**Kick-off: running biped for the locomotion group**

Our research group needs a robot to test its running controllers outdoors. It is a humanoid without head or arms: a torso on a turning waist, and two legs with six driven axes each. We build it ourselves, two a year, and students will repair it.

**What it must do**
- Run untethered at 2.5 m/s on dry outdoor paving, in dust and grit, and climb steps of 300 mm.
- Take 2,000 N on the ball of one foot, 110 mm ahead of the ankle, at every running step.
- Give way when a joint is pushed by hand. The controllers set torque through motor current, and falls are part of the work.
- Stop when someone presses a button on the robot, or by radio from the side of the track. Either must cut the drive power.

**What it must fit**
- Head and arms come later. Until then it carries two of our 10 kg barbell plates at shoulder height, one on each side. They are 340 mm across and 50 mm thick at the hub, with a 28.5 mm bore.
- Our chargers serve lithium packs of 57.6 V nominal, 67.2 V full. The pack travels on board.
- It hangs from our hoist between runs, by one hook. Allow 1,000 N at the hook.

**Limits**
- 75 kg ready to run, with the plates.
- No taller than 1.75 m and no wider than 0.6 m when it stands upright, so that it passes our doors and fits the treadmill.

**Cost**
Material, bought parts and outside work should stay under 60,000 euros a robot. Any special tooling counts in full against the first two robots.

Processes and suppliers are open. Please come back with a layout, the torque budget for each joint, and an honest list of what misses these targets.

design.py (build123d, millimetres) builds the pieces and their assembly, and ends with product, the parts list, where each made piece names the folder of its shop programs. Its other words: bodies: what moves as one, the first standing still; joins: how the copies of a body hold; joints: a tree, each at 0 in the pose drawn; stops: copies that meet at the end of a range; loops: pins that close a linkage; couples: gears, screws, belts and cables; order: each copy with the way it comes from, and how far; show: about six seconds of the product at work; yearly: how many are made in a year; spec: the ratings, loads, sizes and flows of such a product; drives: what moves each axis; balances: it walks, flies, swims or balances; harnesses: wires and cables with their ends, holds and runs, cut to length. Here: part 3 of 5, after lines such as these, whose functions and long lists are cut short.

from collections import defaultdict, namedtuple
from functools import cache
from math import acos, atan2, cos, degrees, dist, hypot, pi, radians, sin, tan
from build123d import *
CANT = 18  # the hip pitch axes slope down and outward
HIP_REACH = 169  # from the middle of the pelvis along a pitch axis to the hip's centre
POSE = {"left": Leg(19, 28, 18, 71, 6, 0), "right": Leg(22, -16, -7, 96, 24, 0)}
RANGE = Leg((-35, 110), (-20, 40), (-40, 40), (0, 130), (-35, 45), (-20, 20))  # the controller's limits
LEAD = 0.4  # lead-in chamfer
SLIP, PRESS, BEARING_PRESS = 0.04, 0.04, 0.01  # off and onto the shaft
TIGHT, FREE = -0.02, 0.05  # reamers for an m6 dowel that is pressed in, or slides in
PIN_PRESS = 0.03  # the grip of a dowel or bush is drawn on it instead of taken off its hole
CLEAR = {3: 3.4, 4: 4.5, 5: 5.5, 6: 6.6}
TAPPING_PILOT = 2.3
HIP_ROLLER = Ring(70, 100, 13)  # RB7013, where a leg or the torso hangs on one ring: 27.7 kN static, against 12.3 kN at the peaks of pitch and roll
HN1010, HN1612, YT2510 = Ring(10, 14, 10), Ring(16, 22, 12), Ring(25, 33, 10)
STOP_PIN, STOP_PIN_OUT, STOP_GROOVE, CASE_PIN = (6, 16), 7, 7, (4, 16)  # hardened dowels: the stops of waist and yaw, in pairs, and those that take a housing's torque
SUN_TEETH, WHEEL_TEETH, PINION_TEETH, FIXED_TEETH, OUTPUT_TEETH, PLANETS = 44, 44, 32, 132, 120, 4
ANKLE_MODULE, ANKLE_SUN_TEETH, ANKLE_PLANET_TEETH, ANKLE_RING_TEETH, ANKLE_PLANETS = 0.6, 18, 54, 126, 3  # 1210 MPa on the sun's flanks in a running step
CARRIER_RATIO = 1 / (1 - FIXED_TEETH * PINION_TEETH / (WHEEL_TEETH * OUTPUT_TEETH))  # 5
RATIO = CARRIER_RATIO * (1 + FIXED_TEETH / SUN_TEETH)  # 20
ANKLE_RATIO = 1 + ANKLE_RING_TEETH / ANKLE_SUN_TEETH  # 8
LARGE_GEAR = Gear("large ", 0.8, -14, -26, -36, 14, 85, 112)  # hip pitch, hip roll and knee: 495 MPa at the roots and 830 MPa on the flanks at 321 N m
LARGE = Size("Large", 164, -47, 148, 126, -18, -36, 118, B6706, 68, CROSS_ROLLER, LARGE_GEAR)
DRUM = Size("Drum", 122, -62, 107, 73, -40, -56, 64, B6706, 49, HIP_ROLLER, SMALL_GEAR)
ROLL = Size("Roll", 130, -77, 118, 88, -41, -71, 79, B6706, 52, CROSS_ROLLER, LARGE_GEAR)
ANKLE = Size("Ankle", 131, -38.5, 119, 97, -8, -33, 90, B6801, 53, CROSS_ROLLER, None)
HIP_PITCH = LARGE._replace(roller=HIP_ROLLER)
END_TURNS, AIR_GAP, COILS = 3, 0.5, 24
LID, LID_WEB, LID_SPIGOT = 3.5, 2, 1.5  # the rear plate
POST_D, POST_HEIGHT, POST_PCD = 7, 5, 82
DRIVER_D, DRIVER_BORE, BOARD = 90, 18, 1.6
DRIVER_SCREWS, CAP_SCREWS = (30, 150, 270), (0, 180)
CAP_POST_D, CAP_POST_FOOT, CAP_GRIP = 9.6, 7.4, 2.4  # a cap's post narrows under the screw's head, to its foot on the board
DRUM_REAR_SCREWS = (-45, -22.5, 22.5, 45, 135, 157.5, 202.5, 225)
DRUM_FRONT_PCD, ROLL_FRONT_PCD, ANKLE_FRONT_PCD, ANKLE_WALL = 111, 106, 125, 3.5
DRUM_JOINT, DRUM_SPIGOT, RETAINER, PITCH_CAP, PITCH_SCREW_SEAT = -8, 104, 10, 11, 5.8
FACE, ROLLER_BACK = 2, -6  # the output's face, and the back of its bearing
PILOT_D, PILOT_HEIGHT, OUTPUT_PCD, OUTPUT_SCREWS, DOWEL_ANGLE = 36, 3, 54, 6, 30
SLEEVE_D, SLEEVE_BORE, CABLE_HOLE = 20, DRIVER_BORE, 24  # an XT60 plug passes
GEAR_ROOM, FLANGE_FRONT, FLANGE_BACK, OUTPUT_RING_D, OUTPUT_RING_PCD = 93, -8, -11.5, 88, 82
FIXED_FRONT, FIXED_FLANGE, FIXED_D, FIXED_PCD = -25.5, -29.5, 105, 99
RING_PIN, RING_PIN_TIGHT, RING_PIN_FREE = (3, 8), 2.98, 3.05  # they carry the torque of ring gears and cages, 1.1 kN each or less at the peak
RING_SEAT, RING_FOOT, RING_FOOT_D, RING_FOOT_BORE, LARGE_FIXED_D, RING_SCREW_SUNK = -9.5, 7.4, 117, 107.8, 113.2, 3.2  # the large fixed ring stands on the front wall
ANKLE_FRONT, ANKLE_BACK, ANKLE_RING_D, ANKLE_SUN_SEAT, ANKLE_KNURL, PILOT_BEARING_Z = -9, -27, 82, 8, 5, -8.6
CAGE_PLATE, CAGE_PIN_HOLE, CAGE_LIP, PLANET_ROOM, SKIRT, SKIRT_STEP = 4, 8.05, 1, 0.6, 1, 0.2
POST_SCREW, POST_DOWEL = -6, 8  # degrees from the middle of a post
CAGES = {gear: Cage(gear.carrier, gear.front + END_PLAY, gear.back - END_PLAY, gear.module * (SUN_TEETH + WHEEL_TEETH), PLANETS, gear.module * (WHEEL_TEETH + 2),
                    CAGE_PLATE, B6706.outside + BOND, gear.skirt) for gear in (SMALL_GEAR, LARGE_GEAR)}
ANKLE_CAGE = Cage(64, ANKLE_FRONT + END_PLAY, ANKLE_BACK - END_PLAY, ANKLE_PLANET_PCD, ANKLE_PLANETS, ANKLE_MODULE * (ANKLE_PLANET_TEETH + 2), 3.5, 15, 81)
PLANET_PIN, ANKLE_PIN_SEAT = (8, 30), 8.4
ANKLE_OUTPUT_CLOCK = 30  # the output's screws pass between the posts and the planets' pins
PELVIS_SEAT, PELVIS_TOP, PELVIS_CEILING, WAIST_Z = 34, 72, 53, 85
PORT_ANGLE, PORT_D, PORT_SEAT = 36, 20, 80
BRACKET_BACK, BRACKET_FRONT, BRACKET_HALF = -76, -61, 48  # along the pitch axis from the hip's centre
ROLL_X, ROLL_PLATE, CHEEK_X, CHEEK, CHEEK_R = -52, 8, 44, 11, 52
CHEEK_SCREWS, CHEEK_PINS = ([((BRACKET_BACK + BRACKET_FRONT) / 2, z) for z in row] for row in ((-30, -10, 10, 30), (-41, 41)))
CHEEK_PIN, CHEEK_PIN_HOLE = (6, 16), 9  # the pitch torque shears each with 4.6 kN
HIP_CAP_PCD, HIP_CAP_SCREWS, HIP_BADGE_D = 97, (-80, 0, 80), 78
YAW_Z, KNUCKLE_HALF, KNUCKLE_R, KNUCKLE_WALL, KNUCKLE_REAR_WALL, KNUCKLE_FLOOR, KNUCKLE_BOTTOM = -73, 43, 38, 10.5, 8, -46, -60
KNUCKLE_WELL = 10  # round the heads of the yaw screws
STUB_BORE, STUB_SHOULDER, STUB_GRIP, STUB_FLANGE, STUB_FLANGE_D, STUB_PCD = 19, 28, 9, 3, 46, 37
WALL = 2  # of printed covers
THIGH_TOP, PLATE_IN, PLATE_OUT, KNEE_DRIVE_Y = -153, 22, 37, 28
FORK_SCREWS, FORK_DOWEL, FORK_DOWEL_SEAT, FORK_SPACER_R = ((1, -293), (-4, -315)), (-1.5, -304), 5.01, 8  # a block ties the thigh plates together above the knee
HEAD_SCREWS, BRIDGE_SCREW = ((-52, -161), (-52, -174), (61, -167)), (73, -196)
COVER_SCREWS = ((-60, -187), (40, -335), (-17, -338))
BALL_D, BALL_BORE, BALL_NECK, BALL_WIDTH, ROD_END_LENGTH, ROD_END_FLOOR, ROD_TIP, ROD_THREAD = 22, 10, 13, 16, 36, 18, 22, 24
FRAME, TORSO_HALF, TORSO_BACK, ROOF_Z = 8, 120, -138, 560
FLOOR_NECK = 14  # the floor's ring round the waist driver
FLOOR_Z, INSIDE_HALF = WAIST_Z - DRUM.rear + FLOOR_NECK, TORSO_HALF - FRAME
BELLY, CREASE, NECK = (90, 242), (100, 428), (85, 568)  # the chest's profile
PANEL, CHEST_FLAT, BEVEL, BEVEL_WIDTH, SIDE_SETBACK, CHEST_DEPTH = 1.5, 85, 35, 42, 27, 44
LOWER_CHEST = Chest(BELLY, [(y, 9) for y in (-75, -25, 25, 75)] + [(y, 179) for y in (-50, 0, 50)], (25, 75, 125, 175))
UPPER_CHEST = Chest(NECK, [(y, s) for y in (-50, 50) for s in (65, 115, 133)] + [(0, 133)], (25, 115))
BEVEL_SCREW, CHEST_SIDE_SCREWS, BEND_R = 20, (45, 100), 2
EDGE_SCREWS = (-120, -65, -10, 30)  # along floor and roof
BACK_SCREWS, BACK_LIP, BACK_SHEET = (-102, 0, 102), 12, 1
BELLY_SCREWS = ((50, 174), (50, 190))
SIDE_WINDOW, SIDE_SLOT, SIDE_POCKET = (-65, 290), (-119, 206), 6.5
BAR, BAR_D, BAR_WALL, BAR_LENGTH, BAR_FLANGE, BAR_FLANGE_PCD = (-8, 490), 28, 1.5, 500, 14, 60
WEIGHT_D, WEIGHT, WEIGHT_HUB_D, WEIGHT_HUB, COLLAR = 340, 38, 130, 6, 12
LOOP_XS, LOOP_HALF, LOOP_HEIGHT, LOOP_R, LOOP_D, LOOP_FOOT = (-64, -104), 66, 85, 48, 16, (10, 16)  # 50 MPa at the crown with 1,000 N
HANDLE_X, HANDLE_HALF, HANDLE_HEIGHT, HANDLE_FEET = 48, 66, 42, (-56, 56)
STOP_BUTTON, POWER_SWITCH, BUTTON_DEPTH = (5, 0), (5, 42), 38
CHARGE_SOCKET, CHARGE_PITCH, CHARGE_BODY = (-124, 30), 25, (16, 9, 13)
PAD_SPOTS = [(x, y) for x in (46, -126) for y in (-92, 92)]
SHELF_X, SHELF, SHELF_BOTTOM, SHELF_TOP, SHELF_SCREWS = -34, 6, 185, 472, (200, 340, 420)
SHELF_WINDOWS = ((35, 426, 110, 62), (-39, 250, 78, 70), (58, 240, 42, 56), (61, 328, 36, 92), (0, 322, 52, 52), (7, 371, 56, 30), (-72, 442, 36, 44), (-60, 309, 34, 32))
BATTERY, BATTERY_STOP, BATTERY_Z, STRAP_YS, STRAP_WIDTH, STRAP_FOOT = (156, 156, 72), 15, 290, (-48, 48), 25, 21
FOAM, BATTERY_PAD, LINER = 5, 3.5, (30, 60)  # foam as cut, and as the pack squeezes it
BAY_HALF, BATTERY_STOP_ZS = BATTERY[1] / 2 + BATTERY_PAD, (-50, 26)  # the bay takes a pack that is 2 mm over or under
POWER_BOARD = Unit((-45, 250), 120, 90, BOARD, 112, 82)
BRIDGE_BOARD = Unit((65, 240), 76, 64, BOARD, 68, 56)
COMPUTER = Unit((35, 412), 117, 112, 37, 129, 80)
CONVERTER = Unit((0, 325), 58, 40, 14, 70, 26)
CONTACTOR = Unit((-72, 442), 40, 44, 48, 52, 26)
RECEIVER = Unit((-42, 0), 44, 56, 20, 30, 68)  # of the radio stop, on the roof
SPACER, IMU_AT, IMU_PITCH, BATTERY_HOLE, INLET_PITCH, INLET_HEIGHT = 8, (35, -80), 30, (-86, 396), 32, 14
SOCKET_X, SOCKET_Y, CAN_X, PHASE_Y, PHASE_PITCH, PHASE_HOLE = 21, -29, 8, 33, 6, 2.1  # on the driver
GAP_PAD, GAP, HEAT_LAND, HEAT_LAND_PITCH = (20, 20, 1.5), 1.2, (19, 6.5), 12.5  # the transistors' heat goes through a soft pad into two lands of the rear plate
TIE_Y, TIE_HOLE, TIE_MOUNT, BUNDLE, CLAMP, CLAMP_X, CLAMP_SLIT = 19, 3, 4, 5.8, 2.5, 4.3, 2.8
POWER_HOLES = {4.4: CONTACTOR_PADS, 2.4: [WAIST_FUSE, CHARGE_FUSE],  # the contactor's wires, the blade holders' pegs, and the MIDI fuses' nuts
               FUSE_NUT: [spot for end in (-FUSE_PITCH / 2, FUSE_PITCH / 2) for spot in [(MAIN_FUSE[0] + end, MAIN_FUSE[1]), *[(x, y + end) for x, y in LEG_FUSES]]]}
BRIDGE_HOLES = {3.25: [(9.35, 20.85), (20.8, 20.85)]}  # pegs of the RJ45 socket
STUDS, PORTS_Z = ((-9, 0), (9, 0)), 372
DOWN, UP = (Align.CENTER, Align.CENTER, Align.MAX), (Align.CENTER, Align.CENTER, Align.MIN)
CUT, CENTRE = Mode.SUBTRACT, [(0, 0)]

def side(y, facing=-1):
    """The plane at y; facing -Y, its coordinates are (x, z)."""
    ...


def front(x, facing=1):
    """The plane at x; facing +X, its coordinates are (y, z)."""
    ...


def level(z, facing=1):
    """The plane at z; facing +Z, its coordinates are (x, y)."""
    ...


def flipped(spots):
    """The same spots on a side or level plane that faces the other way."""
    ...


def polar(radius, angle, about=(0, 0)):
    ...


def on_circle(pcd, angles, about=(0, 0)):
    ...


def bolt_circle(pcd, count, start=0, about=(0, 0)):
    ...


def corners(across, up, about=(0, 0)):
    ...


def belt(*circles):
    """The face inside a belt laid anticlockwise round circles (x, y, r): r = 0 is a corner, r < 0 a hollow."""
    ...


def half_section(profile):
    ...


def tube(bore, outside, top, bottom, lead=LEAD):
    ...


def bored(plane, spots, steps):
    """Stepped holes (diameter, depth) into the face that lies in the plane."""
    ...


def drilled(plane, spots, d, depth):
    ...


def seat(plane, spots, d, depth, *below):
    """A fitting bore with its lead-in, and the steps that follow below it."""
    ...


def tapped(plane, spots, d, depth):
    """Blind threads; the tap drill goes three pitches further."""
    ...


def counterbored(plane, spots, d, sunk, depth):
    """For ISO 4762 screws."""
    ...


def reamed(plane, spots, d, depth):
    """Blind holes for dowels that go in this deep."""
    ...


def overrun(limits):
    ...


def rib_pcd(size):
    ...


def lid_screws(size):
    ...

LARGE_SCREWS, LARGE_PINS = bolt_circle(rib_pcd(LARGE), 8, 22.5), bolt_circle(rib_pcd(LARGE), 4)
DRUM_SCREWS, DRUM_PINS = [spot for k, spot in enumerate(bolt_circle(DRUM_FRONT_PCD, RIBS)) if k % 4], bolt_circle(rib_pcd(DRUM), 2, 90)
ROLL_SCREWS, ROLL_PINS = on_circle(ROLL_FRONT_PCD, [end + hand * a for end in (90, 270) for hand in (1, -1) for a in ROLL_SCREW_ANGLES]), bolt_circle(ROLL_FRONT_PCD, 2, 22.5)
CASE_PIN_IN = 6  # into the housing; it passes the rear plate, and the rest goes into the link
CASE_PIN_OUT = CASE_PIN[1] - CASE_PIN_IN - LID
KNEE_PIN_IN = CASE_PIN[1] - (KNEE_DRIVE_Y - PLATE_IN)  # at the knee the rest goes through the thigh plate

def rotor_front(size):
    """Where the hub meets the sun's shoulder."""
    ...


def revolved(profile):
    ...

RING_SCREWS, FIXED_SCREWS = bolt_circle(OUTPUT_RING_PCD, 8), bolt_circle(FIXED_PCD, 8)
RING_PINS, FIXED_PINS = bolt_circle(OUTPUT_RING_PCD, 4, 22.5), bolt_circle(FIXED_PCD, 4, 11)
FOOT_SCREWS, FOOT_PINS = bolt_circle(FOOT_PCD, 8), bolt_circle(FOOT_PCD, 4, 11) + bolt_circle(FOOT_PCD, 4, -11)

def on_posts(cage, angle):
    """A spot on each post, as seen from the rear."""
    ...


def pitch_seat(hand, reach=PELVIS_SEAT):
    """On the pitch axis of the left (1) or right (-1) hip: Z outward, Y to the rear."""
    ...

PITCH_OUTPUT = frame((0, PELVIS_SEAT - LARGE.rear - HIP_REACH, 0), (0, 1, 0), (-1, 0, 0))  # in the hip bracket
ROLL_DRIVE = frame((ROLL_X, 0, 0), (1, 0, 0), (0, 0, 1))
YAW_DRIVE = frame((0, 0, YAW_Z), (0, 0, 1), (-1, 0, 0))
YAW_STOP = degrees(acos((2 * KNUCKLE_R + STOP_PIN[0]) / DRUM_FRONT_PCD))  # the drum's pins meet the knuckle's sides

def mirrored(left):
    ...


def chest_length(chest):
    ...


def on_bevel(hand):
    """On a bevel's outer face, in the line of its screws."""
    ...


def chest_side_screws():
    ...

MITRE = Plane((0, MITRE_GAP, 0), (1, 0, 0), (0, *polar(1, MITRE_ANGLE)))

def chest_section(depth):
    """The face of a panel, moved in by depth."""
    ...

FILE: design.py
def chest_panel(chest):
    with BuildPart() as piece:
        with BuildSketch(side(0)):
            with BuildLine():
                outer, inner = chest_section(0), chest_section(PANEL)
                FilletPolyline(*outer, radius=BEND_R + PANEL)
                FilletPolyline(*inner, radius=BEND_R)
                Line(outer[0], inner[0])
                Line(outer[-1], inner[-1])
            make_face()
        extrude(amount=chest_length(chest), dir=(0, 1, 0))
        split(bisect_by=MITRE)
        drilled(level(0), chest.face, CLEAR[3], PANEL)
        for hand in (1, -1):
            drilled(Plane(on_bevel(hand)), [(0, s) for s in chest.bevels], CLEAR[3], PANEL)
    return piece.part


def make_lower_chest_panel():
    return chest_panel(LOWER_CHEST)


def make_upper_chest_panel():
    return chest_panel(UPPER_CHEST)


def chest_frame(chest, windows):  # carries a chest panel between the torso's sides
    length, bend = chest_length(chest), chest_section(PANEL)[1]
    edge = -PANEL - (INSIDE_HALF - bend[0]) * tan(radians(BEVEL))
    half = [(bend[0] - 1, -PANEL), polar(1, -BEVEL, bend), (INSIDE_HALF, edge), (INSIDE_HALF, -CHEST_DEPTH), (INSIDE_HALF - 11, -CHEST_DEPTH), (INSIDE_HALF - 11, -28), (CHEST_FLAT - 6, -12)]
    with BuildPart() as piece:
        with BuildSketch(side(0)):
            Polygon(*[(-u, v) for u, v in half], *reversed(half), align=None)
        extrude(amount=length - 1, dir=(0, 1, 0))
        split(bisect_by=MITRE)
        with Locations((0, length, 2 - SIDE_SETBACK)):  # clears the roof
            Box(2 * TORSO_HALF, 2 * FRAME, CHEST_DEPTH, align=DOWN, mode=CUT)
        with BuildSketch():
            for middle, width in windows:
                with Locations((middle, length / 2)):
                    RectangleRounded(width, length - 34, 8)
        extrude(amount=-CHEST_DEPTH, mode=CUT)
        drilled(level(0), chest.face, TAPPING_PILOT, 13)
        for hand in (1, -1):
            drilled(Plane(on_bevel(hand)), [(0, s) for s in chest.bevels], TAPPING_PILOT, 14)
            drilled(front(hand * INSIDE_HALF, hand), [(hand * s, 7 - CHEST_DEPTH) for s in CHEST_SIDE_SCREWS], TAPPING_PILOT, 11)
    return piece.part


def make_lower_chest_frame():
    return chest_frame(LOWER_CHEST, ((-40, 70), (40, 70)))


def make_upper_chest_frame():
    return chest_frame(UPPER_CHEST, ((-67, 20), (0, 86), (67, 20)))


def make_belly_guard():
    """The band under the chest, with a bumper round each lower corner of the torso."""
    x, top, back = BELLY[0] + 1, BELLY[1] - 0.5, BELLY[0] - SIDE_SETBACK + 0.5
    with BuildPart() as piece:
        with BuildSketch(level(FLOOR_Z)):
            add(belt((back, -TORSO_HALF, 0), (x - 12, -CHEST_FLAT, 12), (x - 12, CHEST_FLAT, 12), (back, TORSO_HALF, 0)))
        extrude(amount=top - FLOOR_Z)
        with BuildPart() as bumpers:
            with Locations(*[(68, hand * 103, FLOOR_Z - 10) for hand in (1, -1)]):
                Box(54, 48, 49, align=UP)
            chamfer(bumpers.edges().filter_by(Axis.Z).group_by(Axis.X)[-1].filter_by(lambda e: abs(e.center().Y) > TORSO_HALF), 14)
            fillet(bumpers.edges(), 3)
        with Locations((back, 0, FLOOR_Z)):
            Box(60, 2 * TORSO_HALF, 100, align=(Align.MAX, Align.CENTER, Align.MIN), mode=CUT)
        with BuildSketch(level(FLOOR_Z + 3)):
            add(belt((back, 6 - TORSO_HALF, 0), (x - 12, -CHEST_FLAT, 9), (x - 12, CHEST_FLAT, 9), (back, TORSO_HALF - 6, 0)))
        extrude(amount=top, mode=CUT)
        for hand in (1, -1):
            counterbored(side(hand * (TORSO_HALF + 7), hand), [(u, -hand * v) for u, v in BELLY_SCREWS], 3, 3.5, 7)
    return piece.part


def make_torso_floor():
    top, nose = level(FLOOR_Z + FRAME), BELLY[0] - SIDE_SETBACK
    with BuildPart() as piece:
        with BuildSketch(top):
            with Locations(((nose + TORSO_BACK) / 2, 0)):
                Rectangle(nose - TORSO_BACK, 2 * INSIDE_HALF)
        extrude(amount=-FRAME)
        with Locations(level(FLOOR_Z)):
            Cylinder(DRUM.outside / 2 + 1, FLOOR_NECK, align=DOWN)
        drilled(top, CENTRE, DRUM.stator, FRAME + FLOOR_NECK)
        with BuildSketch(top):  # pockets
            for x, y, length, width in ((-98, -48, 56, 84), (-98, 48, 56, 84), (-38, -82, 48, 32), (-38, 82, 48, 32), (28, 82, 56, 32)):
                with Locations((x, y)):
                    RectangleRounded(length, width, 9)
        extrude(amount=-SIDE_POCKET, mode=CUT)
        drilled(top, on_circle(rib_pcd(DRUM), [a + 90 for a in DRUM_REAR_SCREWS]), CLEAR[4], FRAME + FLOOR_NECK)
        reamed(level(FLOOR_Z - FLOOR_NECK, -1), bolt_circle(rib_pcd(DRUM), 2), CASE_PIN[0] + FREE, CASE_PIN_OUT)
        drilled(top, on_circle(IMU_PITCH, (0, 180), IMU_AT), 3, FRAME)
        tapped(front(TORSO_BACK, -1), [(y, FLOOR_Z + FRAME / 2) for y in BACK_SCREWS], 3, 8)
        for hand in (1, -1):
            tapped(side(hand * INSIDE_HALF, hand), [(x, -hand * (FLOOR_Z + FRAME / 2)) for x in EDGE_SCREWS], 4, 10)
    return piece.part


SIDE_SCREWS = {4: [(x, FLOOR_Z + FRAME / 2) for x in EDGE_SCREWS], 3: [(SHELF_X - SHELF / 2, z) for z in SHELF_SCREWS]}


@cache
def make_torso_side_left():
    inner = side(INSIDE_HALF)
    nose = [(BELLY[0] - SIDE_SETBACK, FLOOR_Z), *[(x - SIDE_SETBACK, z) for x, z in (BELLY, CREASE)], (NECK[0] - SIDE_SETBACK, ROOF_Z)]
    with BuildPart() as piece:
        with BuildSketch(inner):
            Polygon((TORSO_BACK, FLOOR_Z), *nose, (TORSO_BACK, ROOF_Z), align=None)
            with Locations(SIDE_WINDOW):
                RectangleRounded(42, 64, 7, mode=CUT)
            with Locations(SIDE_SLOT):
                SlotOverall(56, 9, rotation=90, mode=CUT)
        extrude(amount=-FRAME)
        with BuildSketch(inner):  # pockets
            for x, z, width, height in ((-78, 213, 60, 72), (-110, 286, 34, 84), (-87, 386, 80, 102), (-89, 494, 76, 98), (6, 250, 68, 144), (9, 387, 74, 110), (2, 537, 84, 19)):
                with Locations((x, z)):
                    RectangleRounded(width, height, 9)
        extrude(amount=-SIDE_POCKET, mode=CUT)
        for d, spots in SIDE_SCREWS.items():
            drilled(inner, spots, CLEAR[d], FRAME)
        drilled(inner, chest_side_screws(), CLEAR[3], FRAME)
        drilled(inner, BELLY_SCREWS, 3, FRAME)
        drilled(inner, [BAR], BAR_D + 1, FRAME)
        drilled(inner, bolt_circle(BAR_FLANGE_PCD, 4, 45, BAR), 5, FRAME)
        tapped(level(ROOF_Z), [(x, TORSO_HALF - FRAME / 2) for x in EDGE_SCREWS], 4, 10)
    return piece.part


def make_torso_side_right():
    return mirrored(make_torso_side_left())


ROOF_SCREWS = [(x, hand * (TORSO_HALF - FRAME / 2)) for x in EDGE_SCREWS for hand in (1, -1)]
BACK_PANEL_SCREWS = [(y, z + FRAME / 2) for y in BACK_SCREWS for z in (FLOOR_Z, ROOF_Z)]


def make_torso_roof():
    top, nose = level(ROOF_Z + FRAME), NECK[0] - SIDE_SETBACK
    with BuildPart() as piece:
        with BuildSketch(top):
            half = [(TORSO_BACK, TORSO_HALF), (nose, TORSO_HALF), (nose, 97), (nose + 14, 77)]
            Polygon(*[(x, -y) for x, y in half], *reversed(half), align=None)
        extrude(amount=-FRAME)
        drilled(top, ROOF_SCREWS, CLEAR[4], FRAME)
        drilled(top, [(x, y) for x in LOOP_XS for y in (-LOOP_HALF, LOOP_HALF)], LOOP_FOOT[0] + 0.5, FRAME)
        with BuildSketch(level(ROOF_Z)):  # pockets
            for x, y, length, width in ((-8, 84, 80, 44), (-8, -84, 80, 44), (-90, 0, 40, 104), (14, -37, 36, 36), (42, 12, 34, 56), (-85, 94, 64, 26), (-85, -94, 64, 26), (-123, -45, 18, 70)):
                with Locations((x, y)):
                    RectangleRounded(length, width, 7)
        extrude(amount=SIDE_POCKET, mode=CUT)
        with BuildSketch(top), Locations(CHARGE_SOCKET):
            RectangleRounded(CHARGE_BODY[1] + 1.5, CHARGE_BODY[0] + 1.5, 3.5)
        extrude(amount=-FRAME, mode=CUT)
        drilled(top, unit_screws(RECEIVER) + on_circle(CHARGE_PITCH, (90, 270), CHARGE_SOCKET), 3, FRAME)
        seat(top, [RECEIVER.at], 13, FRAME)  # the receiver's plug passes
        drilled(top, [(HANDLE_X, y) for y in HANDLE_FEET], CLEAR[6], FRAME)
        drilled(top, [STOP_BUTTON, POWER_SWITCH], 22.3, FRAME)  # IEC 60947-5-1 panel holes
        drilled(top, PAD_SPOTS, 3, FRAME)
        tapped(front(TORSO_BACK, -1), [(y, ROOF_Z + FRAME / 2) for y in BACK_SCREWS], 3, 8)
    return piece.part


def make_back_panel():
    """Its two lips wrap the sides."""
    x, half = TORSO_BACK - BACK_SHEET / 2, TORSO_HALF + BEND_R + BACK_SHEET / 2
    with BuildPart() as piece:
        with BuildLine(level(FLOOR_Z)) as line:
            FilletPolyline((TORSO_BACK + BACK_LIP, half), (x, half), (x, -half), (TORSO_BACK + BACK_LIP, -half), radius=BEND_R + BACK_SHEET / 2)
        with BuildSketch(front(TORSO_BACK + BACK_LIP)), Locations((half, FLOOR_Z)):
            Rectangle(BACK_SHEET, ROOF_Z + FRAME - FLOOR_Z, align=(Align.CENTER, Align.MIN))
        sweep(path=line.line)
        with BuildSketch(front(TORSO_BACK)), Locations((0, 480)), GridLocations(90, 14, 2, 6):  # vents
            SlotOverall(70, 5)
        extrude(amount=-BACK_SHEET, mode=CUT)
        drilled(front(TORSO_BACK), BACK_PANEL_SCREWS, CLEAR[3], BACK_SHEET)
    return piece.part


def unit_screws(unit):
    return corners(unit.across, unit.up, unit.at)


BATTERY_STOPS = [(hand * (BAY_HALF + 7), BATTERY_Z + z) for hand in (-1, 1) for z in BATTERY_STOP_ZS]
STRAP_SCREWS = [BATTERY_Z + way * (BAY_HALF + STRAP_FOOT - 6) for way in (-1, 1)]


def make_shelf():
    face = front(SHELF_X)
    with BuildPart() as piece:
        with BuildSketch(face):
            with Locations((0, (SHELF_BOTTOM + SHELF_TOP) / 2)):
                Rectangle(2 * INSIDE_HALF, SHELF_TOP - SHELF_BOTTOM)
            with Locations(BATTERY_HOLE):
                Circle(12.5, mode=CUT)
            for y, z, width, height in SHELF_WINDOWS:
                with Locations((y, z)):
                    RectangleRounded(width, height, 9, mode=CUT)
        extrude(amount=-SHELF)
        for unit in (POWER_BOARD, BRIDGE_BOARD, COMPUTER, CONVERTER, CONTACTOR):
            drilled(face, unit_screws(unit), 3, SHELF)
        drilled(face, BATTERY_STOPS + on_circle(INLET_PITCH, (0, 180), BATTERY_HOLE), 3, SHELF)
        drilled(face, [(y, z) for y in STRAP_YS for z in STRAP_SCREWS], 4, SHELF)
        for hand in (1, -1):
            tapped(side(hand * INSIDE_HALF, hand), [(SHELF_X - SHELF / 2, -hand * z) for z in SHELF_SCREWS], 3, 9)
    return piece.part


def make_battery_pad():
    """Presses the pack into its straps, and keeps it off the ends of the shelf's screws"""
    with BuildPart() as piece:
        with BuildSketch():
            RectangleRounded(*BATTERY[:2], 6)
        extrude(amount=FOAM)
    return piece.part


def make_battery_liner():
    """Stuck to the pack's edges, where straps and stops bear"""
    with BuildPart() as piece:
        with BuildSketch():
            RectangleRounded(*LINER, 3)
        extrude(amount=FOAM)
    return piece.part

def make_battery_strap():
    """A hat section; z = 0 lies on the shelf."""
    half, height, middle = BAY_HALF + PANEL / 2, BATTERY_PAD + BATTERY[2] + PANEL / 2, PANEL / 2
    path = [(BAY_HALF + STRAP_FOOT, middle), (half, middle), (half, height)]
    with BuildPart() as piece:
        with BuildLine(side(0)) as line:
            FilletPolyline(*path, *[(-u, v) for u, v in reversed(path)], radius=BEND_R + middle)
        with BuildSketch(front(path[0][0])), Locations((0, middle)):
            Rectangle(STRAP_WIDTH, PANEL)
        sweep(path=line.line)
        drilled(level(PANEL), [(z - BATTERY_Z, 0) for z in STRAP_SCREWS], CLEAR[4], PANEL)
    return piece.part


BALLAST_BAR = tube(BAR_D - 2 * BAR_WALL, BAR_D, BAR_LENGTH / 2, -BAR_LENGTH / 2)  # outside as a standard 28 mm barbell shaft
BAR_FLANGE_PROFILE = tube(BAR_D + 0.1, 76, BAR_FLANGE, 0)
COLLAR_PROFILE = tube(BAR_D + 0.1, 42, COLLAR, 0, 0.8)


def make_ballast_bar():
    return revolved([p[:2] for p in BALLAST_BAR])


def make_bar_flange():
    with BuildPart() as piece:
        revolve(half_section(BAR_FLANGE_PROFILE), Axis.Z)
        counterbored(level(BAR_FLANGE), bolt_circle(BAR_FLANGE_PCD, 4, 45), 5, 5.5, BAR_FLANGE)
        bored(front(38), [(0, BAR_FLANGE / 2)], [(CLEAR[6], 0), (CLEAR[6], 12), (6, 12), (6, 28)])
    return piece.part


def make_collar():
    with BuildPart() as piece:
        revolve(half_section(COLLAR_PROFILE), Axis.Z)
        drilled(front(21), [(0, COLLAR / 2)], 6, 10)
    return piece.part


def make_top_loop():
    """The whole robot can hang from either of the two."""
    with BuildPart() as piece:
        with BuildLine(front(0)) as line:
            FilletPolyline((-LOOP_HALF, 0), (-LOOP_HALF, LOOP_HEIGHT), (LOOP_HALF, LOOP_HEIGHT), (LOOP_HALF, 0), radius=LOOP_R)
        with BuildSketch(level(0)), Locations((0, -LOOP_HALF)):
            Circle(LOOP_D / 2)
        sweep(path=line.line)
        with Locations(level(0)), Locations((0, -LOOP_HALF), (0, LOOP_HALF)):  # threaded feet; the shoulders stand on the roof
            Cylinder(LOOP_FOOT[0] / 2, LOOP_FOOT[1], align=DOWN)
    return piece.part


def make_handle():
    with BuildPart() as piece:
        with BuildSketch(front(0)):
            add(belt((HANDLE_HALF, 0, 0), (36, HANDLE_HEIGHT - 24, 24), (-36, HANDLE_HEIGHT - 24, 24), (-HANDLE_HALF, 0, 0)))
            RectangleRounded(92, 2 * (HANDLE_HEIGHT - 12), 16, mode=CUT)
        extrude(amount=7, both=True)
        tapped(level(0, -1), [(0, y) for y in HANDLE_FEET], 6, 10)
    return piece.part


def make_corner_pad():
    with BuildPart() as piece:
        with BuildSketch():
            RectangleRounded(22, 38, 6)
        extrude(amount=14)
        fillet(piece.edges().group_by(Axis.Z)[-1], 4)
        counterbored(level(14), CENTRE, 3, 10.5, 14)
    return piece.part


def circuit_board(unit, holes):
    with BuildPart() as piece:
        Box(unit.width, unit.height, unit.thickness, align=UP)
        for d, spots in {3.2: corners(unit.across, unit.up), **holes}.items():
            drilled(level(BOARD), spots, d, BOARD)
    return piece.part


def make_power_board():
    return circuit_board(POWER_BOARD, POWER_HOLES)


def make_bridge_board():
    return circuit_board(BRIDGE_BOARD, BRIDGE_HOLES)


# ======== Bought parts ========

def hex_socket(z, across, depth):
    with BuildSketch(level(z), mode=Mode.PRIVATE) as sketch:
        RegularPolygon(across / 2, 6, major_radius=False)
    extrude(sketch.sketch, -depth, mode=CUT)


def make_screw(standard, d, length):
    head, key = {"ISO4762": ([(d, 0), ({3: 5.5}.get(d, 1.5 * d + 1), 0), ({3: 5.5}.get(d, 1.5 * d + 1), d), (0, d)], 0.8 * d),
                 "ISO10642": ([(d, -0.62 * d), (2.24 * d, 0), (0, 0)], 0.62 * d),
                 "ISO7380": ([(d, 0), (min(1.9 * d, 14), 0), (1.65 * d, 0.28 * d), (0.9 * d, 0.55 * d), (0, 0.55 * d)], 0.62 * d),
                 "TAPPING": ([(d, 0), (5.6, 0), (5.6, 1.4), (4, 2.4), (0, 2.4)], 2),
                 "ISO4026": ([(d, 0), (0, 0)], d / 2)}[standard]
    with BuildPart() as piece:
        revolve(half_section([(0, -length), (d, -length), *head]), Axis.Z)
        hex_socket(head[-1][1], key, 0.4 * d)
    return piece.part


def make_thin_nut(d, across):
    with BuildPart() as piece:
        with BuildSketch():
            RegularPolygon(across / 2, 6, major_radius=False)
            Circle(d / 2, mode=CUT)
        extrude(amount=d / 2)
    return piece.part


def make_pin(d, length, grip=PIN_PRESS, pulled=False):
    end = [(0.6 * d, length), (0.6 * d, length - d), (0, length - d)] if pulled else [(0, length)]
    return revolved([(0, 0), (d + grip, 0, d / 10), (d + grip, length, d / 10), *end])


def make_washer(ring):
    return revolved(tube(*ring, 0, 0.1))


def plain_ring(bore, outside, top, bottom=0):
    return revolved(tube(bore, outside, top, bottom, 0.25))


def make_inner_ring(ring):
    return plain_ring(ring.bore, ring.bore + 0.4 * (ring.outside - ring.bore), ring.width)


def make_outer_ring(ring):
    return plain_ring(ring.bore + 0.4 * (ring.outside - ring.bore) + 0.1, ring.outside, ring.width)


def make_bush(ring):
    return plain_ring(ring.bore + PIN_PRESS + 0.02, ring.outside + PIN_PRESS, ring.width)


def make_stator(size):
    depth = (size.stator - size.bore) / 2 - 4
    with BuildPart() as piece:
        add(plain_ring(size.bore, size.stator - SLIP, size.front, size.back))
        with Locations((0, 0, (size.front + size.back) / 2)), PolarLocations(size.bore / 2 + 1 + depth / 2, COILS):
            Box(depth, pi * size.bore / COILS - 1, size.front - size.back + 2 * END_TURNS)
    return piece.part


def make_magnet_ring(size):
    return plain_ring(size.magnets, size.bore - 2 * AIR_GAP, size.front, size.back)


def make_encoder_ring(bore):
    """Magnetised across its diameter; the driver's sensor lies beside its rim. Its hub holds the rear bearing's inner ring."""
    return revolved([(bore, 0), (bore + 2, 0), (bore + 2, -1.4), (40, -1.4), (40, 0.6 - POST_HEIGHT), (bore, 0.6 - POST_HEIGHT)])


def make_rod_end():
    """The ball's axis is X, the shank points along Z."""
    with BuildPart() as piece:
        with BuildSketch(front(0)):
            add(belt((0, 0, 14.5), (0, 16, 5)))
        extrude(amount=4, both=True)
        revolve(half_section([(0, 14), (7, 14), (12.5, 19), (12.5, ROD_END_LENGTH), (0, ROD_END_LENGTH)]), Axis.Z)
        drilled(level(ROD_END_LENGTH), CENTRE, 8, ROD_END_LENGTH - ROD_END_FLOOR)
        Sphere(BALL_D / 2 + 0.04, rotation=(0, 90, 0), mode=CUT)
    return piece.part


def make_rod_ball():
    with BuildPart() as piece:
        Sphere(BALL_D / 2)
        revolve(half_section(tube(BALL_BORE, 2 * BALL_D, BALL_WIDTH / 2, -BALL_WIDTH / 2, 0.6)), Axis.Z, mode=Mode.INTERSECT)
    return piece.part


def make_pad(size):
    with BuildPart() as piece:
        Box(*size, align=UP)
    return piece.part


def make_barbell_plate():
    top = WEIGHT + 2 * WEIGHT_HUB
    with BuildPart() as piece:
        revolve(half_section([(BAR_D + 0.5, 0), (WEIGHT_HUB_D, 0), (WEIGHT_HUB_D, WEIGHT_HUB), (WEIGHT_D, WEIGHT_HUB), (WEIGHT_D, top - WEIGHT_HUB),
                              (WEIGHT_HUB_D, top - WEIGHT_HUB), (WEIGHT_HUB_D, top), (BAR_D + 0.5, top)]), Axis.Z)
        fillet(piece.edges().filter_by(GeomType.CIRCLE).group_by(SortBy.RADIUS)[-1], 4)
    return piece.part


def make_port_plug():
    return revolved([(0, -8), (PORT_D + 0.2, -8, 1), (PORT_D + 0.2, 0), (27, 0), (27, 4, 1.5), (0, 4)])


def make_bar_plug():
    """Its three ribs are squeezed into the bar."""
    rib = BAR_D - 2 * BAR_WALL + 2 * PRESS
    stem = round(rib) - 2
    ribs = [corner for z in (-10, -7, -4) for corner in ((stem, z), (rib, z + 1), (rib, z + 2), (stem, z + 2))]
    return revolved([(0, -10), *ribs, (stem, 0), (BAR_D, 0), (BAR_D, 2, 0.8), (0, 2)])


def make_cable_bush():
    """Lines the knee's hollow pin; z = 0 lies on the pin's flange."""
    end = -YT2510.width - STUB_GRIP - STUB_FLANGE
    return revolved([(17, 1.5, 1.4), (17, end), (STUB_BORE + 0.2, end), (STUB_BORE + 0.2, 0), (27, 0), (27, 1.5)])


def make_edge_bush():
    """Lines the mouth of a link's cable hole, where the bundle twists."""
    return revolved([(21, 1.5, 1.2), (21, -8), (CABLE_HOLE + 2 * PRESS, -8, LEAD), (CABLE_HOLE + 2 * PRESS, 0), (28, 0), (28, 1.5)])


def make_battery_socket():
    """XT90 panel socket; z = 0 is the back of its flange."""
    with BuildPart() as piece:
        with BuildSketch(level(-SHELF)):
            RectangleRounded(22, 11, 2)
        extrude(amount=SHELF + INLET_HEIGHT)
        with BuildSketch():
            SlotOverall(INLET_PITCH + 10, 16)
        extrude(amount=2.5)
        drilled(level(2.5), on_circle(INLET_PITCH, (0, 180)), CLEAR[3], 2.5)
    return piece.part


def make_charge_socket():
    """XT60 panel socket; z = 0 is the back of its flange."""
    with BuildPart() as piece:
        with BuildSketch():
            RectangleRounded(*CHARGE_BODY[:2], 3)
        extrude(amount=-CHARGE_BODY[2])
        with BuildSketch():
            SlotOverall(CHARGE_PITCH + 9, 16)
        extrude(amount=2.5)
        drilled(level(2.5), on_circle(CHARGE_PITCH, (0, 180)), CLEAR[3], 2.5)
        drilled(level(2.5), on_circle(7.2, (0, 180)), 3.5, 8)
    return piece.part


def make_charge_cap():
    """z = 0 lies on the socket's flange; two pegs grip in its contacts."""
    with BuildPart() as piece:
        with BuildSketch():
            RectangleRounded(CHARGE_BODY[0] + 2, CHARGE_BODY[1] + 4, 4)
        extrude(amount=4)
        with Locations(*on_circle(7.2, (0, 180))):
            Cylinder(1.8, 6, align=DOWN)
    return piece.part


def make_battery():
    with BuildPart() as piece:
        Box(*BATTERY, align=UP)
        fillet(piece.edges(), 4)
    return piece.part


def make_flanged_unit(unit):
    with BuildPart() as piece:
        with BuildSketch():
            RectangleRounded(unit.width, unit.height, 6)
        extrude(amount=unit.thickness)
        Box(unit.across + 9, unit.up + 9, 2.5, align=UP)
        drilled(level(2.5), corners(unit.across, unit.up), CLEAR[3], 2.5)
    return piece.part


def make_contactor():
    with BuildPart() as piece:
        add(make_flanged_unit(CONTACTOR))
        with Locations(level(CONTACTOR.thickness)), Locations(*STUDS):
            Cylinder(2.5, 8, align=UP)
    return piece.part


def make_tie_mount():
    with BuildPart() as piece:
        Box(19, 19, 1.2, align=UP)
        Box(7, 9, TIE_MOUNT, align=UP)
        with Locations(level(1.2)):
            Box(7, 5, 1.6, align=UP, mode=CUT)
    return piece.part


def make_inertial_unit():
    with BuildPart() as piece:
        Box(22, 36, 11, align=UP)
        Box(IMU_PITCH + 8, 36, 2.5, align=UP)
        drilled(level(2.5), on_circle(IMU_PITCH, (0, 180)), CLEAR[3], 2.5)
    return piece.part


def make_power_switch():
    return revolved([(0, -BUTTON_DEPTH), (22, -BUTTON_DEPTH), (22, 0), (25, 0), (25, 2, 1), (0, 2)])


def make_stop_button():
    return revolved([(0, -BUTTON_DEPTH), (22, -BUTTON_DEPTH), (22, 0), (29, 0), (29, 8), (20, 8), (20, 14), (32, 14), (32, 24, 4), (0, 24)])


# ======== Putting it together ========

PLACES, BODIES, SCREWS = defaultdict(list), defaultdict(list), {}
JOINS, JOINTS, STOPS, COUPLES, LOOPS, DRIVES, UNITS, LINKS, MOUNTS = [], [], [], [], [], [], {}, {}, {}
Drive = namedtuple("Drive", "size place lid driver clamp stator rotor")
ABOVE, BELOW = (0, 0, 1), (0, 0, -1)
SCREW_NAMES = {"ISO4762": "Cap screw", "ISO10642": "Countersunk screw", "ISO7380": "Button screw", "ISO4026": "Set screw", "TAPPING": "Tapping screw"}
# N m rated and peak, degrees a second. The peak is the motor's at 50 A times the ratio, without the gears' losses; rated is a third of it
RATINGS = {"Large": (107, 320, 573), "Drum": (60, 180, 690), "Roll": (140, 360, 340), "Ankle": (58, 176, 1146)}


def point(place, *local):
    return [round(v, 3) for v in (place * Pos(*local)).position]


def way(place, local):
    return [round(v, 7) for v in ((place * Pos(*local)).position - place.position).normalized()]


def spread(place, plane, spots):
    return [place * plane.location * Pos(*spot) for spot in spots]


class Stage:
    """Steps of the order of assembly; a stage with a name is built aside first."""

    def __init__(self, name=""):
        self.name, self.steps = name, []

    def step(self, copies, place, comes_from, travel, then=None):
        step = {"put": copies}
        if then:
            step["path"] = [[travel * v for v in way(place, comes_from)], then]
        elif self.steps or self is COVERS:
            step.update({"from": way(place, comes_from), "travel": travel})
        self.steps.append(step)

    def put(self, piece, body, places, comes_from=ABOVE, travel=120, then=None, **joins):
        many = isinstance(places, list)
        copies = [copy_of(piece, body, place) for place in (places if many else [places])]
        self.step(copies, places[0] if many else places, comes_from, travel, then)
        JOINS.extend([copy, other, kind] for kind, other in joins.items() for copy in copies)
        return copies if many else copies[0]

    def screws(self, standard, d, length, body, places, travel=120, then=None):
        size = f"{d}x{length}" if standard == "TAPPING" else f"M{d}x{length}"
        SCREWS[f"{SCREW_NAMES[standard]} {size}"] = f"{standard} {size}"
        return self.put(f"{SCREW_NAMES[standard]} {size}", body, places, travel=travel, then=then)

    def bearing(self, name, place, inner_body, outer_body, comes_from=ABOVE):
        rings = [copy_of(f"{name} inner ring", inner_body, place), copy_of(f"{name} outer ring", outer_body, place)]
        self.step(rings, place, comes_from, 120)
        return rings

    def mount(self, name, body, place, on, comes_from=ABOVE, travel=30):
        MOUNTS[name] = self.put("Tie mount", body, place, comes_from, travel, glue=on), place

    def fit(self, stage, place, comes_from, travel=150):
        self.steps.append({"group": stage.name, "steps": stage.steps})
        self.step([f"@{stage.name}"], place, comes_from, travel)


def copy_of(piece, body, place):
    PLACES[piece].append(place)
    BODIES[body].append(newest(piece))
    return BODIES[body][-1]


def pressed(*pairs):
    JOINS.extend([*pair, "press"] for pair in pairs)


def bonded(*pairs):
    """With retaining compound."""
    JOINS.extend([*pair, "glue"] for pair in pairs)


def hinge(name, on, moves, place, axis, limits=None, posed=0):
    JOINTS.append({"name": name, "type": "hinge", "on": on, "moves": moves, "at": point(place, 0, 0, 0), "axis": axis})
    if limits:
        JOINTS[-1]["range"] = [limit - posed for limit in limits]


def stopped(joint, angles, posed, *between):
    STOPS.extend({"joint": joint, "at": angle - posed, "between": list(between)} for angle in angles)


def stop_pins(stage, body, place, face, spots, into):
    return stage.put("Stop pin", body, spread(place, face.offset(STOP_PIN_OUT - STOP_PIN[1]), spots), press=into)[0]


def mesh(follows, drive, ratio, *between):
    COUPLES.append({"follows": follows, "drive": drive, "ratio": ratio, "between": list(between), "planet": True})


def turn_between(place, output):
    across = Vector(way(output, (1, 0, 0)))
    return degrees(atan2(across.dot(Vector(way(place, (0, 1, 0)))), across.dot(Vector(way(place, (1, 0, 0))))))


def gear_piece(gear, name):
    return (gear.name + name).capitalize()


def close_cage(stage, piece, body, place, cage, pins):
    """The plate is bonded on the planets' pins and the posts' dowels, and screwed to the posts."""
    plate = stage.put(piece, body, place, BELOW)
    stage.screws("ISO10642", 4, 12, body, spread(place, level(cage.top - cage.plate, -1), on_posts(cage, POST_SCREW)))
    bonded(*[(pin, plate) for pin in pins])
    return plate


def cage_pins(stage, body, place, cage, depth, carrier):
    axles = spread(place, level(cage.floor + depth - PLANET_PIN[1]), bolt_circle(cage.pins, cage.count))
    dowels = spread(place, level(cage.top - cage.plate + RING_PIN[1], -1), on_posts(cage, POST_DOWEL))
    return stage.put("Planet pin", body, axles, BELOW, press=carrier, glue=carrier) + stage.put("Ring pin", body, dowels, press=carrier)


def output_dowel(stage, body, output, flange):
    stage.put("Dowel 5x12", body, output * Pos(*polar(OUTPUT_PCD / 2, DOWEL_ANGLE), FACE - 7), press=flange)


def output_ring(stage, gear, body, output, flange):
    if gear is LARGE_GEAR:
        return stage.put("Large output ring", body, output, BELOW, glue=flange)
    keys = stage.put("Ring pin", body, spread(output, level(FLANGE_FRONT - RING_PIN[1]), RING_PINS), BELOW, press=flange)
    ring = stage.put("Output ring", body, output, BELOW)
    stage.screws("ISO10642", 3, 8, body, spread(output, level(FLANGE_FRONT), RING_SCREWS))
    bonded(*[(key, ring) for key in keys])
    return ring


def fixed_ring(stage, gear, body, place, housing):
    if gear is LARGE_GEAR:
        aside = Stage(f"{stage.name} ring")
        ring = aside.put("Large fixed ring", body, place)
        keys = aside.put("Ring pin", body, spread(place, level(RING_SEAT - RING_PIN[1] / 2), FOOT_PINS), press=ring, glue=ring)  # the holes move in hardening
        stage.fit(aside, place, BELOW)
        stage.screws("ISO4762", 3, 10, body, spread(place, level(-RING_SCREW_SUNK), FOOT_SCREWS))
        bonded(*[(key, housing) for key in keys])
        return ring
    keys = stage.put("Ring pin", body, spread(place, level(FIXED_FLANGE), FIXED_PINS), BELOW, press=housing)
    ring = stage.put("Fixed ring", body, place, BELOW)
    stage.screws("ISO4762", 3, 10, body, spread(place, level(FIXED_FLANGE, -1), FIXED_SCREWS))
    bonded(*[(key, ring) for key in keys])
    return ring


def compound_gear(stage, name, size, place, angle, fixed, driven, axis, housing):
    """Output flange with its sleeve and ring, carrier with stepped planets, and fixed ring."""
    gear, cage, output, idling = size.gear, CAGES[size.gear], place * Rot(Z=angle), place * Rot(Z=angle * CARRIER_RATIO)
    outer, inner, spin = Stage(f"{name} output"), Stage(f"{name} carrier"), -FIXED_TEETH / WHEEL_TEETH
    roller = stage.bearing("Hip roller" if size.roller is HIP_ROLLER else "Cross roller", place * Pos(0, 0, ROLLER_BACK), driven, fixed)
    if size is DRUM:
        stage.put("Drum retainer", fixed, place, glue=roller[1])
        stage.screws("ISO10642", 4, 30, fixed, spread(place, level(RETAINER), DRUM_SCREWS))
    else:
        pressed((roller[1], housing))
    flange = outer.put(gear_piece(gear, "output flange"), driven, output)
    output_dowel(outer, driven, output, flange)  # dowel and sleeve go in while the bare flange lies on the anvil
    outer.put(f"{size.name} sleeve", driven, output, press=flange)
    ring = output_ring(outer, gear, driven, output, flange)
    bearing = outer.bearing("Bearing 6705", output * Pos(0, 0, cage.floor + CAGE_LIP), driven, inner.name, BELOW)
    stage.fit(outer, place, BELOW)
    carrier = inner.put(gear_piece(gear, "carrier"), inner.name, idling)
    pressed((roller[0], flange), (bearing[0], flange))
    bonded((bearing[1], carrier))
    pins = cage_pins(inner, inner.name, idling, cage, CAGE_PLATE, carrier)
    hinge(inner.name, fixed, inner.name, place, axis)
    wheels = []
    for k, pin in enumerate(spread(idling, level(0), bolt_circle(cage.pins, PLANETS)), 1):
        planet, turned = Stage(f"{name} planet {k}"), pin * Rot(Z=360 / PLANETS * (k - 1) + angle * CARRIER_RATIO * spin)
        pinion = planet.put(gear_piece(gear, "planet pinion"), planet.name, turned)
        wheels.append(planet.put(gear_piece(gear, "planet wheel"), planet.name, turned, BELOW, press=pinion, glue=pinion))
        planet.put("Needle bush 8x22", planet.name, turned * Pos(0, 0, gear.back), press=pinion)
        inner.fit(planet, place, BELOW)
        hinge(planet.name, inner.name, planet.name, pin, axis)
    plate = close_cage(inner, gear_piece(gear, "carrier plate"), inner.name, idling, cage, pins)
    held = fixed_ring(stage, gear, fixed, place, housing)
    stage.fit(inner, place, BELOW)  # with a pin in each timing hole until all four planets are in both rings
    mesh(inner.name, name, CARRIER_RATIO, pinion, ring)
    for k, wheel in enumerate(wheels, 1):
        mesh(f"{name} planet {k}", inner.name, spin, wheel, held)
    return plate, wheels[0], CARRIER_RATIO * spin


def simple_gear(stage, name, place, angle, fixed, driven, axis, housing):
    """The carrier with its plain planets and the sun's pilot bearing, which is the output, and the fixed ring."""
    output, inner, spin = place * Rot(Z=angle), Stage(f"{name} carrier"), -ANKLE_RING_TEETH / ANKLE_PLANET_TEETH
    carrier = inner.put("Ankle carrier", driven, output)
    output_dowel(inner, driven, output * Rot(Z=ANKLE_OUTPUT_CLOCK), carrier)
    roller = inner.bearing("Cross roller", place * Pos(0, 0, ROLLER_BACK), driven, fixed)
    pilot = inner.bearing("Bearing 686", place * Pos(0, 0, PILOT_BEARING_Z), f"{name} rotor", driven, BELOW)
    pins = cage_pins(inner, driven, output, ANKLE_CAGE, ANKLE_PIN_SEAT, carrier)
    wheels = []
    for k, pin in enumerate(spread(output, level(0), bolt_circle(ANKLE_CAGE.pins, ANKLE_PLANETS)), 1):
        planet, turned = Stage(f"{name} planet {k}"), pin * Rot(Z=angle * spin)
        wheels.append(planet.put("Ankle planet", planet.name, turned))
        planet.put("Needle bush 8x18", planet.name, turned * Pos(0, 0, ANKLE_BACK), press=wheels[-1])
        inner.fit(planet, place, BELOW)
        hinge(planet.name, driven, planet.name, pin, axis)
    stage.fit(inner, place, ABOVE)
    ring = stage.put("Ankle ring", fixed, place, BELOW, press=housing, glue=housing)
    close_cage(stage, "Ankle carrier plate", driven, output, ANKLE_CAGE, pins)
    pressed((roller[0], carrier), (roller[1], housing))
    bonded((pilot[1], carrier))
    for k, wheel in enumerate(wheels, 1):
        mesh(f"{name} planet {k}", name, spin, wheel, ring)
    return pilot[0], wheels[0], spin


def drive_unit(name, size, place, output, fixed, driven, axis, clamp=None):
    """One drive, built aside. Its output lies as the link's socket does, and turns about axis with joint name."""
    stage, rotor, lid = Stage(f"{name} drive"), Stage(f"{name} rotor"), Stage(f"{name} lid")
    angle = turn_between(place, output)
    housing = stage.put("Pitch housing" if size is HIP_PITCH else f"{size.name} housing", fixed, place)
    if size is ANKLE:
        angle -= ANKLE_OUTPUT_CLOCK
        nose_seat, wheel, spin = simple_gear(stage, name, place, angle, fixed, driven, axis, housing)
        ratio, sun, sun_teeth, bearing = ANKLE_RATIO, "Ankle sun", ANKLE_SUN_TEETH, "Bearing 6801"
    else:
        nose_seat, wheel, spin = compound_gear(stage, name, size, place, angle, fixed, driven, axis, housing)
        ratio, sun, sun_teeth, bearing = RATIO, gear_piece(size.gear, "sun"), SUN_TEETH, "Bearing 6706"
    stator = stage.put(f"{size.name} stator", fixed, place, BELOW, glue=housing)
    turned = place * Rot(Z=angle * ratio + 180 / sun_teeth)
    hub = rotor.put(f"{size.name} rotor hub", rotor.name, turned)
    magnets = rotor.put(f"{size.name} magnet ring", rotor.name, turned, glue=hub)
    if size is not ANKLE:
        nose = rotor.bearing(bearing, place * Pos(0, 0, rotor_front(size) - size.bearing.width), rotor.name, f"{name} carrier")
        bonded((nose[0], hub), (nose[1], nose_seat))
    sun = rotor.put(sun, rotor.name, turned, press=hub, glue=hub)
    if size is ANKLE:
        bonded((nose_seat, sun))
    stage.fit(rotor, place, BELOW)
    rear = lid.put(f"{size.name} rear plate", fixed, place)
    tail = lid.bearing(bearing, place * Pos(0, 0, size.rear), rotor.name, fixed)
    stage.fit(lid, place, BELOW)
    stage.screws("ISO10642", 3, 8, fixed, spread(place, level(size.rear, -1), flipped(lid_screws(size))))
    bonded((tail[0], hub), (tail[1], rear))
    if size.roller is HIP_ROLLER:  # these drives stand on their rear plates
        stage.put("Case pin", fixed, spread(place, level(size.rear + LID + CASE_PIN_IN, -1), DRUM_PINS if size is DRUM else LARGE_PINS), press=housing)
    elif size is LARGE:
        stage.put("Case pin", fixed, spread(place, level(-KNEE_PIN_IN), LARGE_PINS), press=housing)
    elif size is ROLL:
        stage.put("Dowel 5x12", fixed, spread(place, level(-6), ROLL_PINS), press=housing)
    stage.put("Ankle encoder ring" if size is ANKLE else "Encoder ring", rotor.name, turned * Pos(0, 0, size.rear), BELOW, glue=hub)
    board = on_rear(place, size, POST_HEIGHT)
    stage.put("Gap pad", fixed, board * Pos(0, PHASE_Y, -GAP), glue=rear)
    driver = stage.put("Driver", fixed, board)
    stage.screws("ISO7380", 3, 8, fixed, spread(board, level(BOARD), on_circle(POST_PCD, DRIVER_SCREWS)))
    if clamp:
        clamp = stage.put(clamp, fixed, board, glue=driver)
    hinge(rotor.name, fixed, rotor.name, place, axis)
    mesh(rotor.name, f"{name} planet 1", ratio / spin, sun, wheel)
    UNITS[name] = Drive(size, place, rear, driver, clamp, stator, magnets)
    return stage


def on_rear(place, size, height=0):
    """Behind a drive: Z points away from its rear plate, Y the way of its plugs."""
    return place * Pos(0, 0, size.rear - height) * Rot(Y=180)


def rate(joint, unit, **more):
    rated, peak, speed = RATINGS[UNITS[unit].size.name]
    DRIVES.append({"joint": joint, "by": [UNITS[unit].stator, UNITS[unit].rotor], "rated": rated, "peak": peak, "speed": speed, "brake": False, **more})


def output_screws(body, output, grip, length, stage=None, **path):
    (stage or ORDER).screws("ISO4762", 6, length, body, spread(output, level(FACE + grip), bolt_circle(OUTPUT_PCD, OUTPUT_SCREWS)), **path)


def newest(piece):
    return f"{piece}-{len(PLACES[piece])}"


def edge_bush(stage, body, link, output, grip, **path):
    stage.put("Edge bush", body, output * Pos(0, 0, FACE + grip), press=link, **path)


def stub_pin(body, place):
    pin = ORDER.put("Stub pin", body, place)
    ORDER.screws("ISO10642", 3, 10, body, spread(place, level(STUB_GRIP + STUB_FLANGE), bolt_circle(STUB_PCD, 4, 45)))
    return pin


def capped(piece, body, place, size):
    COVERS.put(piece, body, on_rear(place, size), travel=40)
    COVERS.screws("ISO4762", 3, 10, body, spread(on_rear(place, size), level(POST_HEIGHT + BOARD + CAP_GRIP), on_circle(POST_PCD, CAP_SCREWS)), 40)


def build_hip(leg, hand):
    pose, bracket, knuckle, thigh = POSE[leg], f"{leg} hip", f"{leg} knuckle", f"{leg} thigh"
    on_axis = PELVIS * Rot(X=-hand * CANT) * Pos(0, hand * HIP_REACH, 0) * Rot(Y=-pose.hip_pitch)
    fork, centre = on_axis * Rot(X=90 - hand * 90), on_axis * Rot(X=hand * (CANT + pose.hip_roll))
    LINKS.update({bracket: fork, knuckle: centre, thigh: centre * Rot(Z=hand * pose.hip_yaw)})
    pitch, roll, yaw = way(on_axis, (0, -1, 0)), way(centre, (hand, 0, 0)), way(centre, (0, 0, hand))
    hinge(f"{leg} hip pitch", "pelvis", bracket, centre, pitch, RANGE.hip_pitch, pose.hip_pitch)
    hinge(f"{leg} hip roll", bracket, knuckle, centre, roll, RANGE.hip_roll, pose.hip_roll)
    hinge(f"{leg} hip yaw", knuckle, thigh, centre, yaw, RANGE.hip_yaw, pose.hip_yaw)

    place = PELVIS * pitch_seat(hand, PELVIS_SEAT - LARGE.rear)
    ORDER.fit(drive_unit(f"{leg} hip pitch", HIP_PITCH, place, fork * PITCH_OUTPUT, "pelvis", bracket, pitch, "Single clamp"), place, ABOVE)
    retainer = ORDER.put("Pitch retainer" if hand > 0 else "Pitch retainer right", "pelvis", place)
    ORDER.screws("ISO4762", 4, 60, "pelvis", spread(place, level(PITCH_SCREW_SEAT), LARGE_SCREWS))
    back, grip = ORDER.put("Hip bracket", bracket, fork, (0, 1, 0)), BRACKET_FRONT - PITCH_OUTPUT.position.Y - FACE
    stopped(f"{leg} hip pitch", overrun(RANGE.hip_pitch), pose.hip_pitch, retainer, back)
    output_screws(bracket, fork * PITCH_OUTPUT, grip, 35)
    edge_bush(ORDER, bracket, back, fork * PITCH_OUTPUT, grip)
    ORDER.put("Cheek pin", bracket, spread(fork, front(CHEEK_X - CHEEK_PIN[1] / 2), CHEEK_PINS), press=back)

    place = fork * ROLL_DRIVE
    ORDER.fit(drive_unit(f"{leg} hip roll", ROLL, place, centre * ROLL_DRIVE, bracket, knuckle, roll, "Twin clamp"), place, BELOW)
    ORDER.screws("ISO10642", 4, 16, bracket, spread(place, level(ROLL_PLATE), ROLL_SCREWS))
    capped("Roll cap", bracket, place, ROLL)

    stage = Stage(knuckle)
    body = stage.put("Hip knuckle", knuckle, centre)
    yaw_grip, roll_grip = KNUCKLE_FLOOR - KNUCKLE_WELL - YAW_Z - FACE, KNUCKLE_REAR_WALL - KNUCKLE_HALF - ROLL_X - FACE
    stage.put("Needle bush 25x10", knuckle, centre * front(KNUCKLE_HALF - YT2510.width).location, press=body, glue=body)
    edge_bush(stage, knuckle, body, centre * YAW_DRIVE, yaw_grip)
    edge_bush(stage, knuckle, body, centre * ROLL_DRIVE, roll_grip, travel=20, then=[100 * v for v in way(centre, ABOVE)])
    place = LINKS[thigh] * YAW_DRIVE
    drum = drive_unit(f"{leg} hip yaw", DRUM, place, centre * YAW_DRIVE, thigh, knuckle, [-v for v in yaw], "Single clamp")
    yaw_stop = stop_pins(drum, thigh, place, level(RETAINER), bolt_circle(DRUM_FRONT_PCD, 2), newest("Drum retainer"))
    stopped(f"{leg} hip yaw", (-YAW_STOP, YAW_STOP), pose.hip_yaw, body, yaw_stop)
    stage.fit(drum, place, BELOW)
    output_screws(knuckle, centre * YAW_DRIVE, yaw_grip, 25, stage)
    ORDER.fit(stage, centre, (1, 0, 0), 180)
    output_screws(knuckle, centre * ROLL_DRIVE, roll_grip, 25)
    stopped(f"{leg} hip roll", overrun(RANGE.hip_roll), pose.hip_roll, ORDER.put("Hip cheek", bracket, fork, (1, 0, 0)), body)
    ORDER.screws("ISO4762", 5, 16, bracket, spread(fork, front(CHEEK_X + CHEEK - 4), CHEEK_SCREWS))
    stub_pin(bracket, fork * front(KNUCKLE_HALF).location)
    face = fork * front(CHEEK_X + CHEEK).location
    COVERS.put("Hip cap", bracket, face)
    COVERS.screws("ISO7380", 3, 8, bracket, spread(face, level(2), on_circle(HIP_CAP_PCD, HIP_CAP_SCREWS)))
    for joint in ("pitch", "roll", "yaw"):
        rate(f"{leg} hip {joint}", f"{leg} hip {joint}")


def thigh_plate(leg, hand, cover):
    """The plate on the thigh's left (1) or right (-1), and later its cover."""
    thigh, place = f"{leg} thigh", LINKS[f"{leg} thigh"]
    seen = flipped if hand > 0 else list
    ORDER.put("Thigh plate left" if hand > 0 else "Thigh plate right", thigh, place, (0, hand, 0), 60)
    ORDER.screws("ISO10642", 5, 25, thigh, spread(place, side(hand * PLATE_OUT, hand), seen(HEAD_SCREWS)), 60)
    if cover == "Outer":
        aside = Stage(f"{leg} fork spacer")
        spacer = aside.put("Fork spacer", thigh, place)
        for facing in (1, -1):
            aside.put("Dowel 5x12", thigh, place * Pos(FORK_DOWEL[0], 0, FORK_DOWEL[1]) * side(facing * (PLATE_IN - 6), facing).location, press=spacer)
        ORDER.fit(aside, place, (0, -hand, 0), 60)
    ORDER.screws("ISO10642", 5, 16, thigh, spread(place, side(hand * KNEE_DRIVE_Y, hand), seen([BRIDGE_SCREW, *FORK_SCREWS])), 60)
    COVERS.put(f"{cover} cover {leg}", thigh, place, (0, hand, 0), 70)
    COVERS.screws("ISO4762", 3, 8, thigh, spread(place, side(hand * (PLATE_OUT + WALL), hand), seen(COVER_SCREWS)), 70)
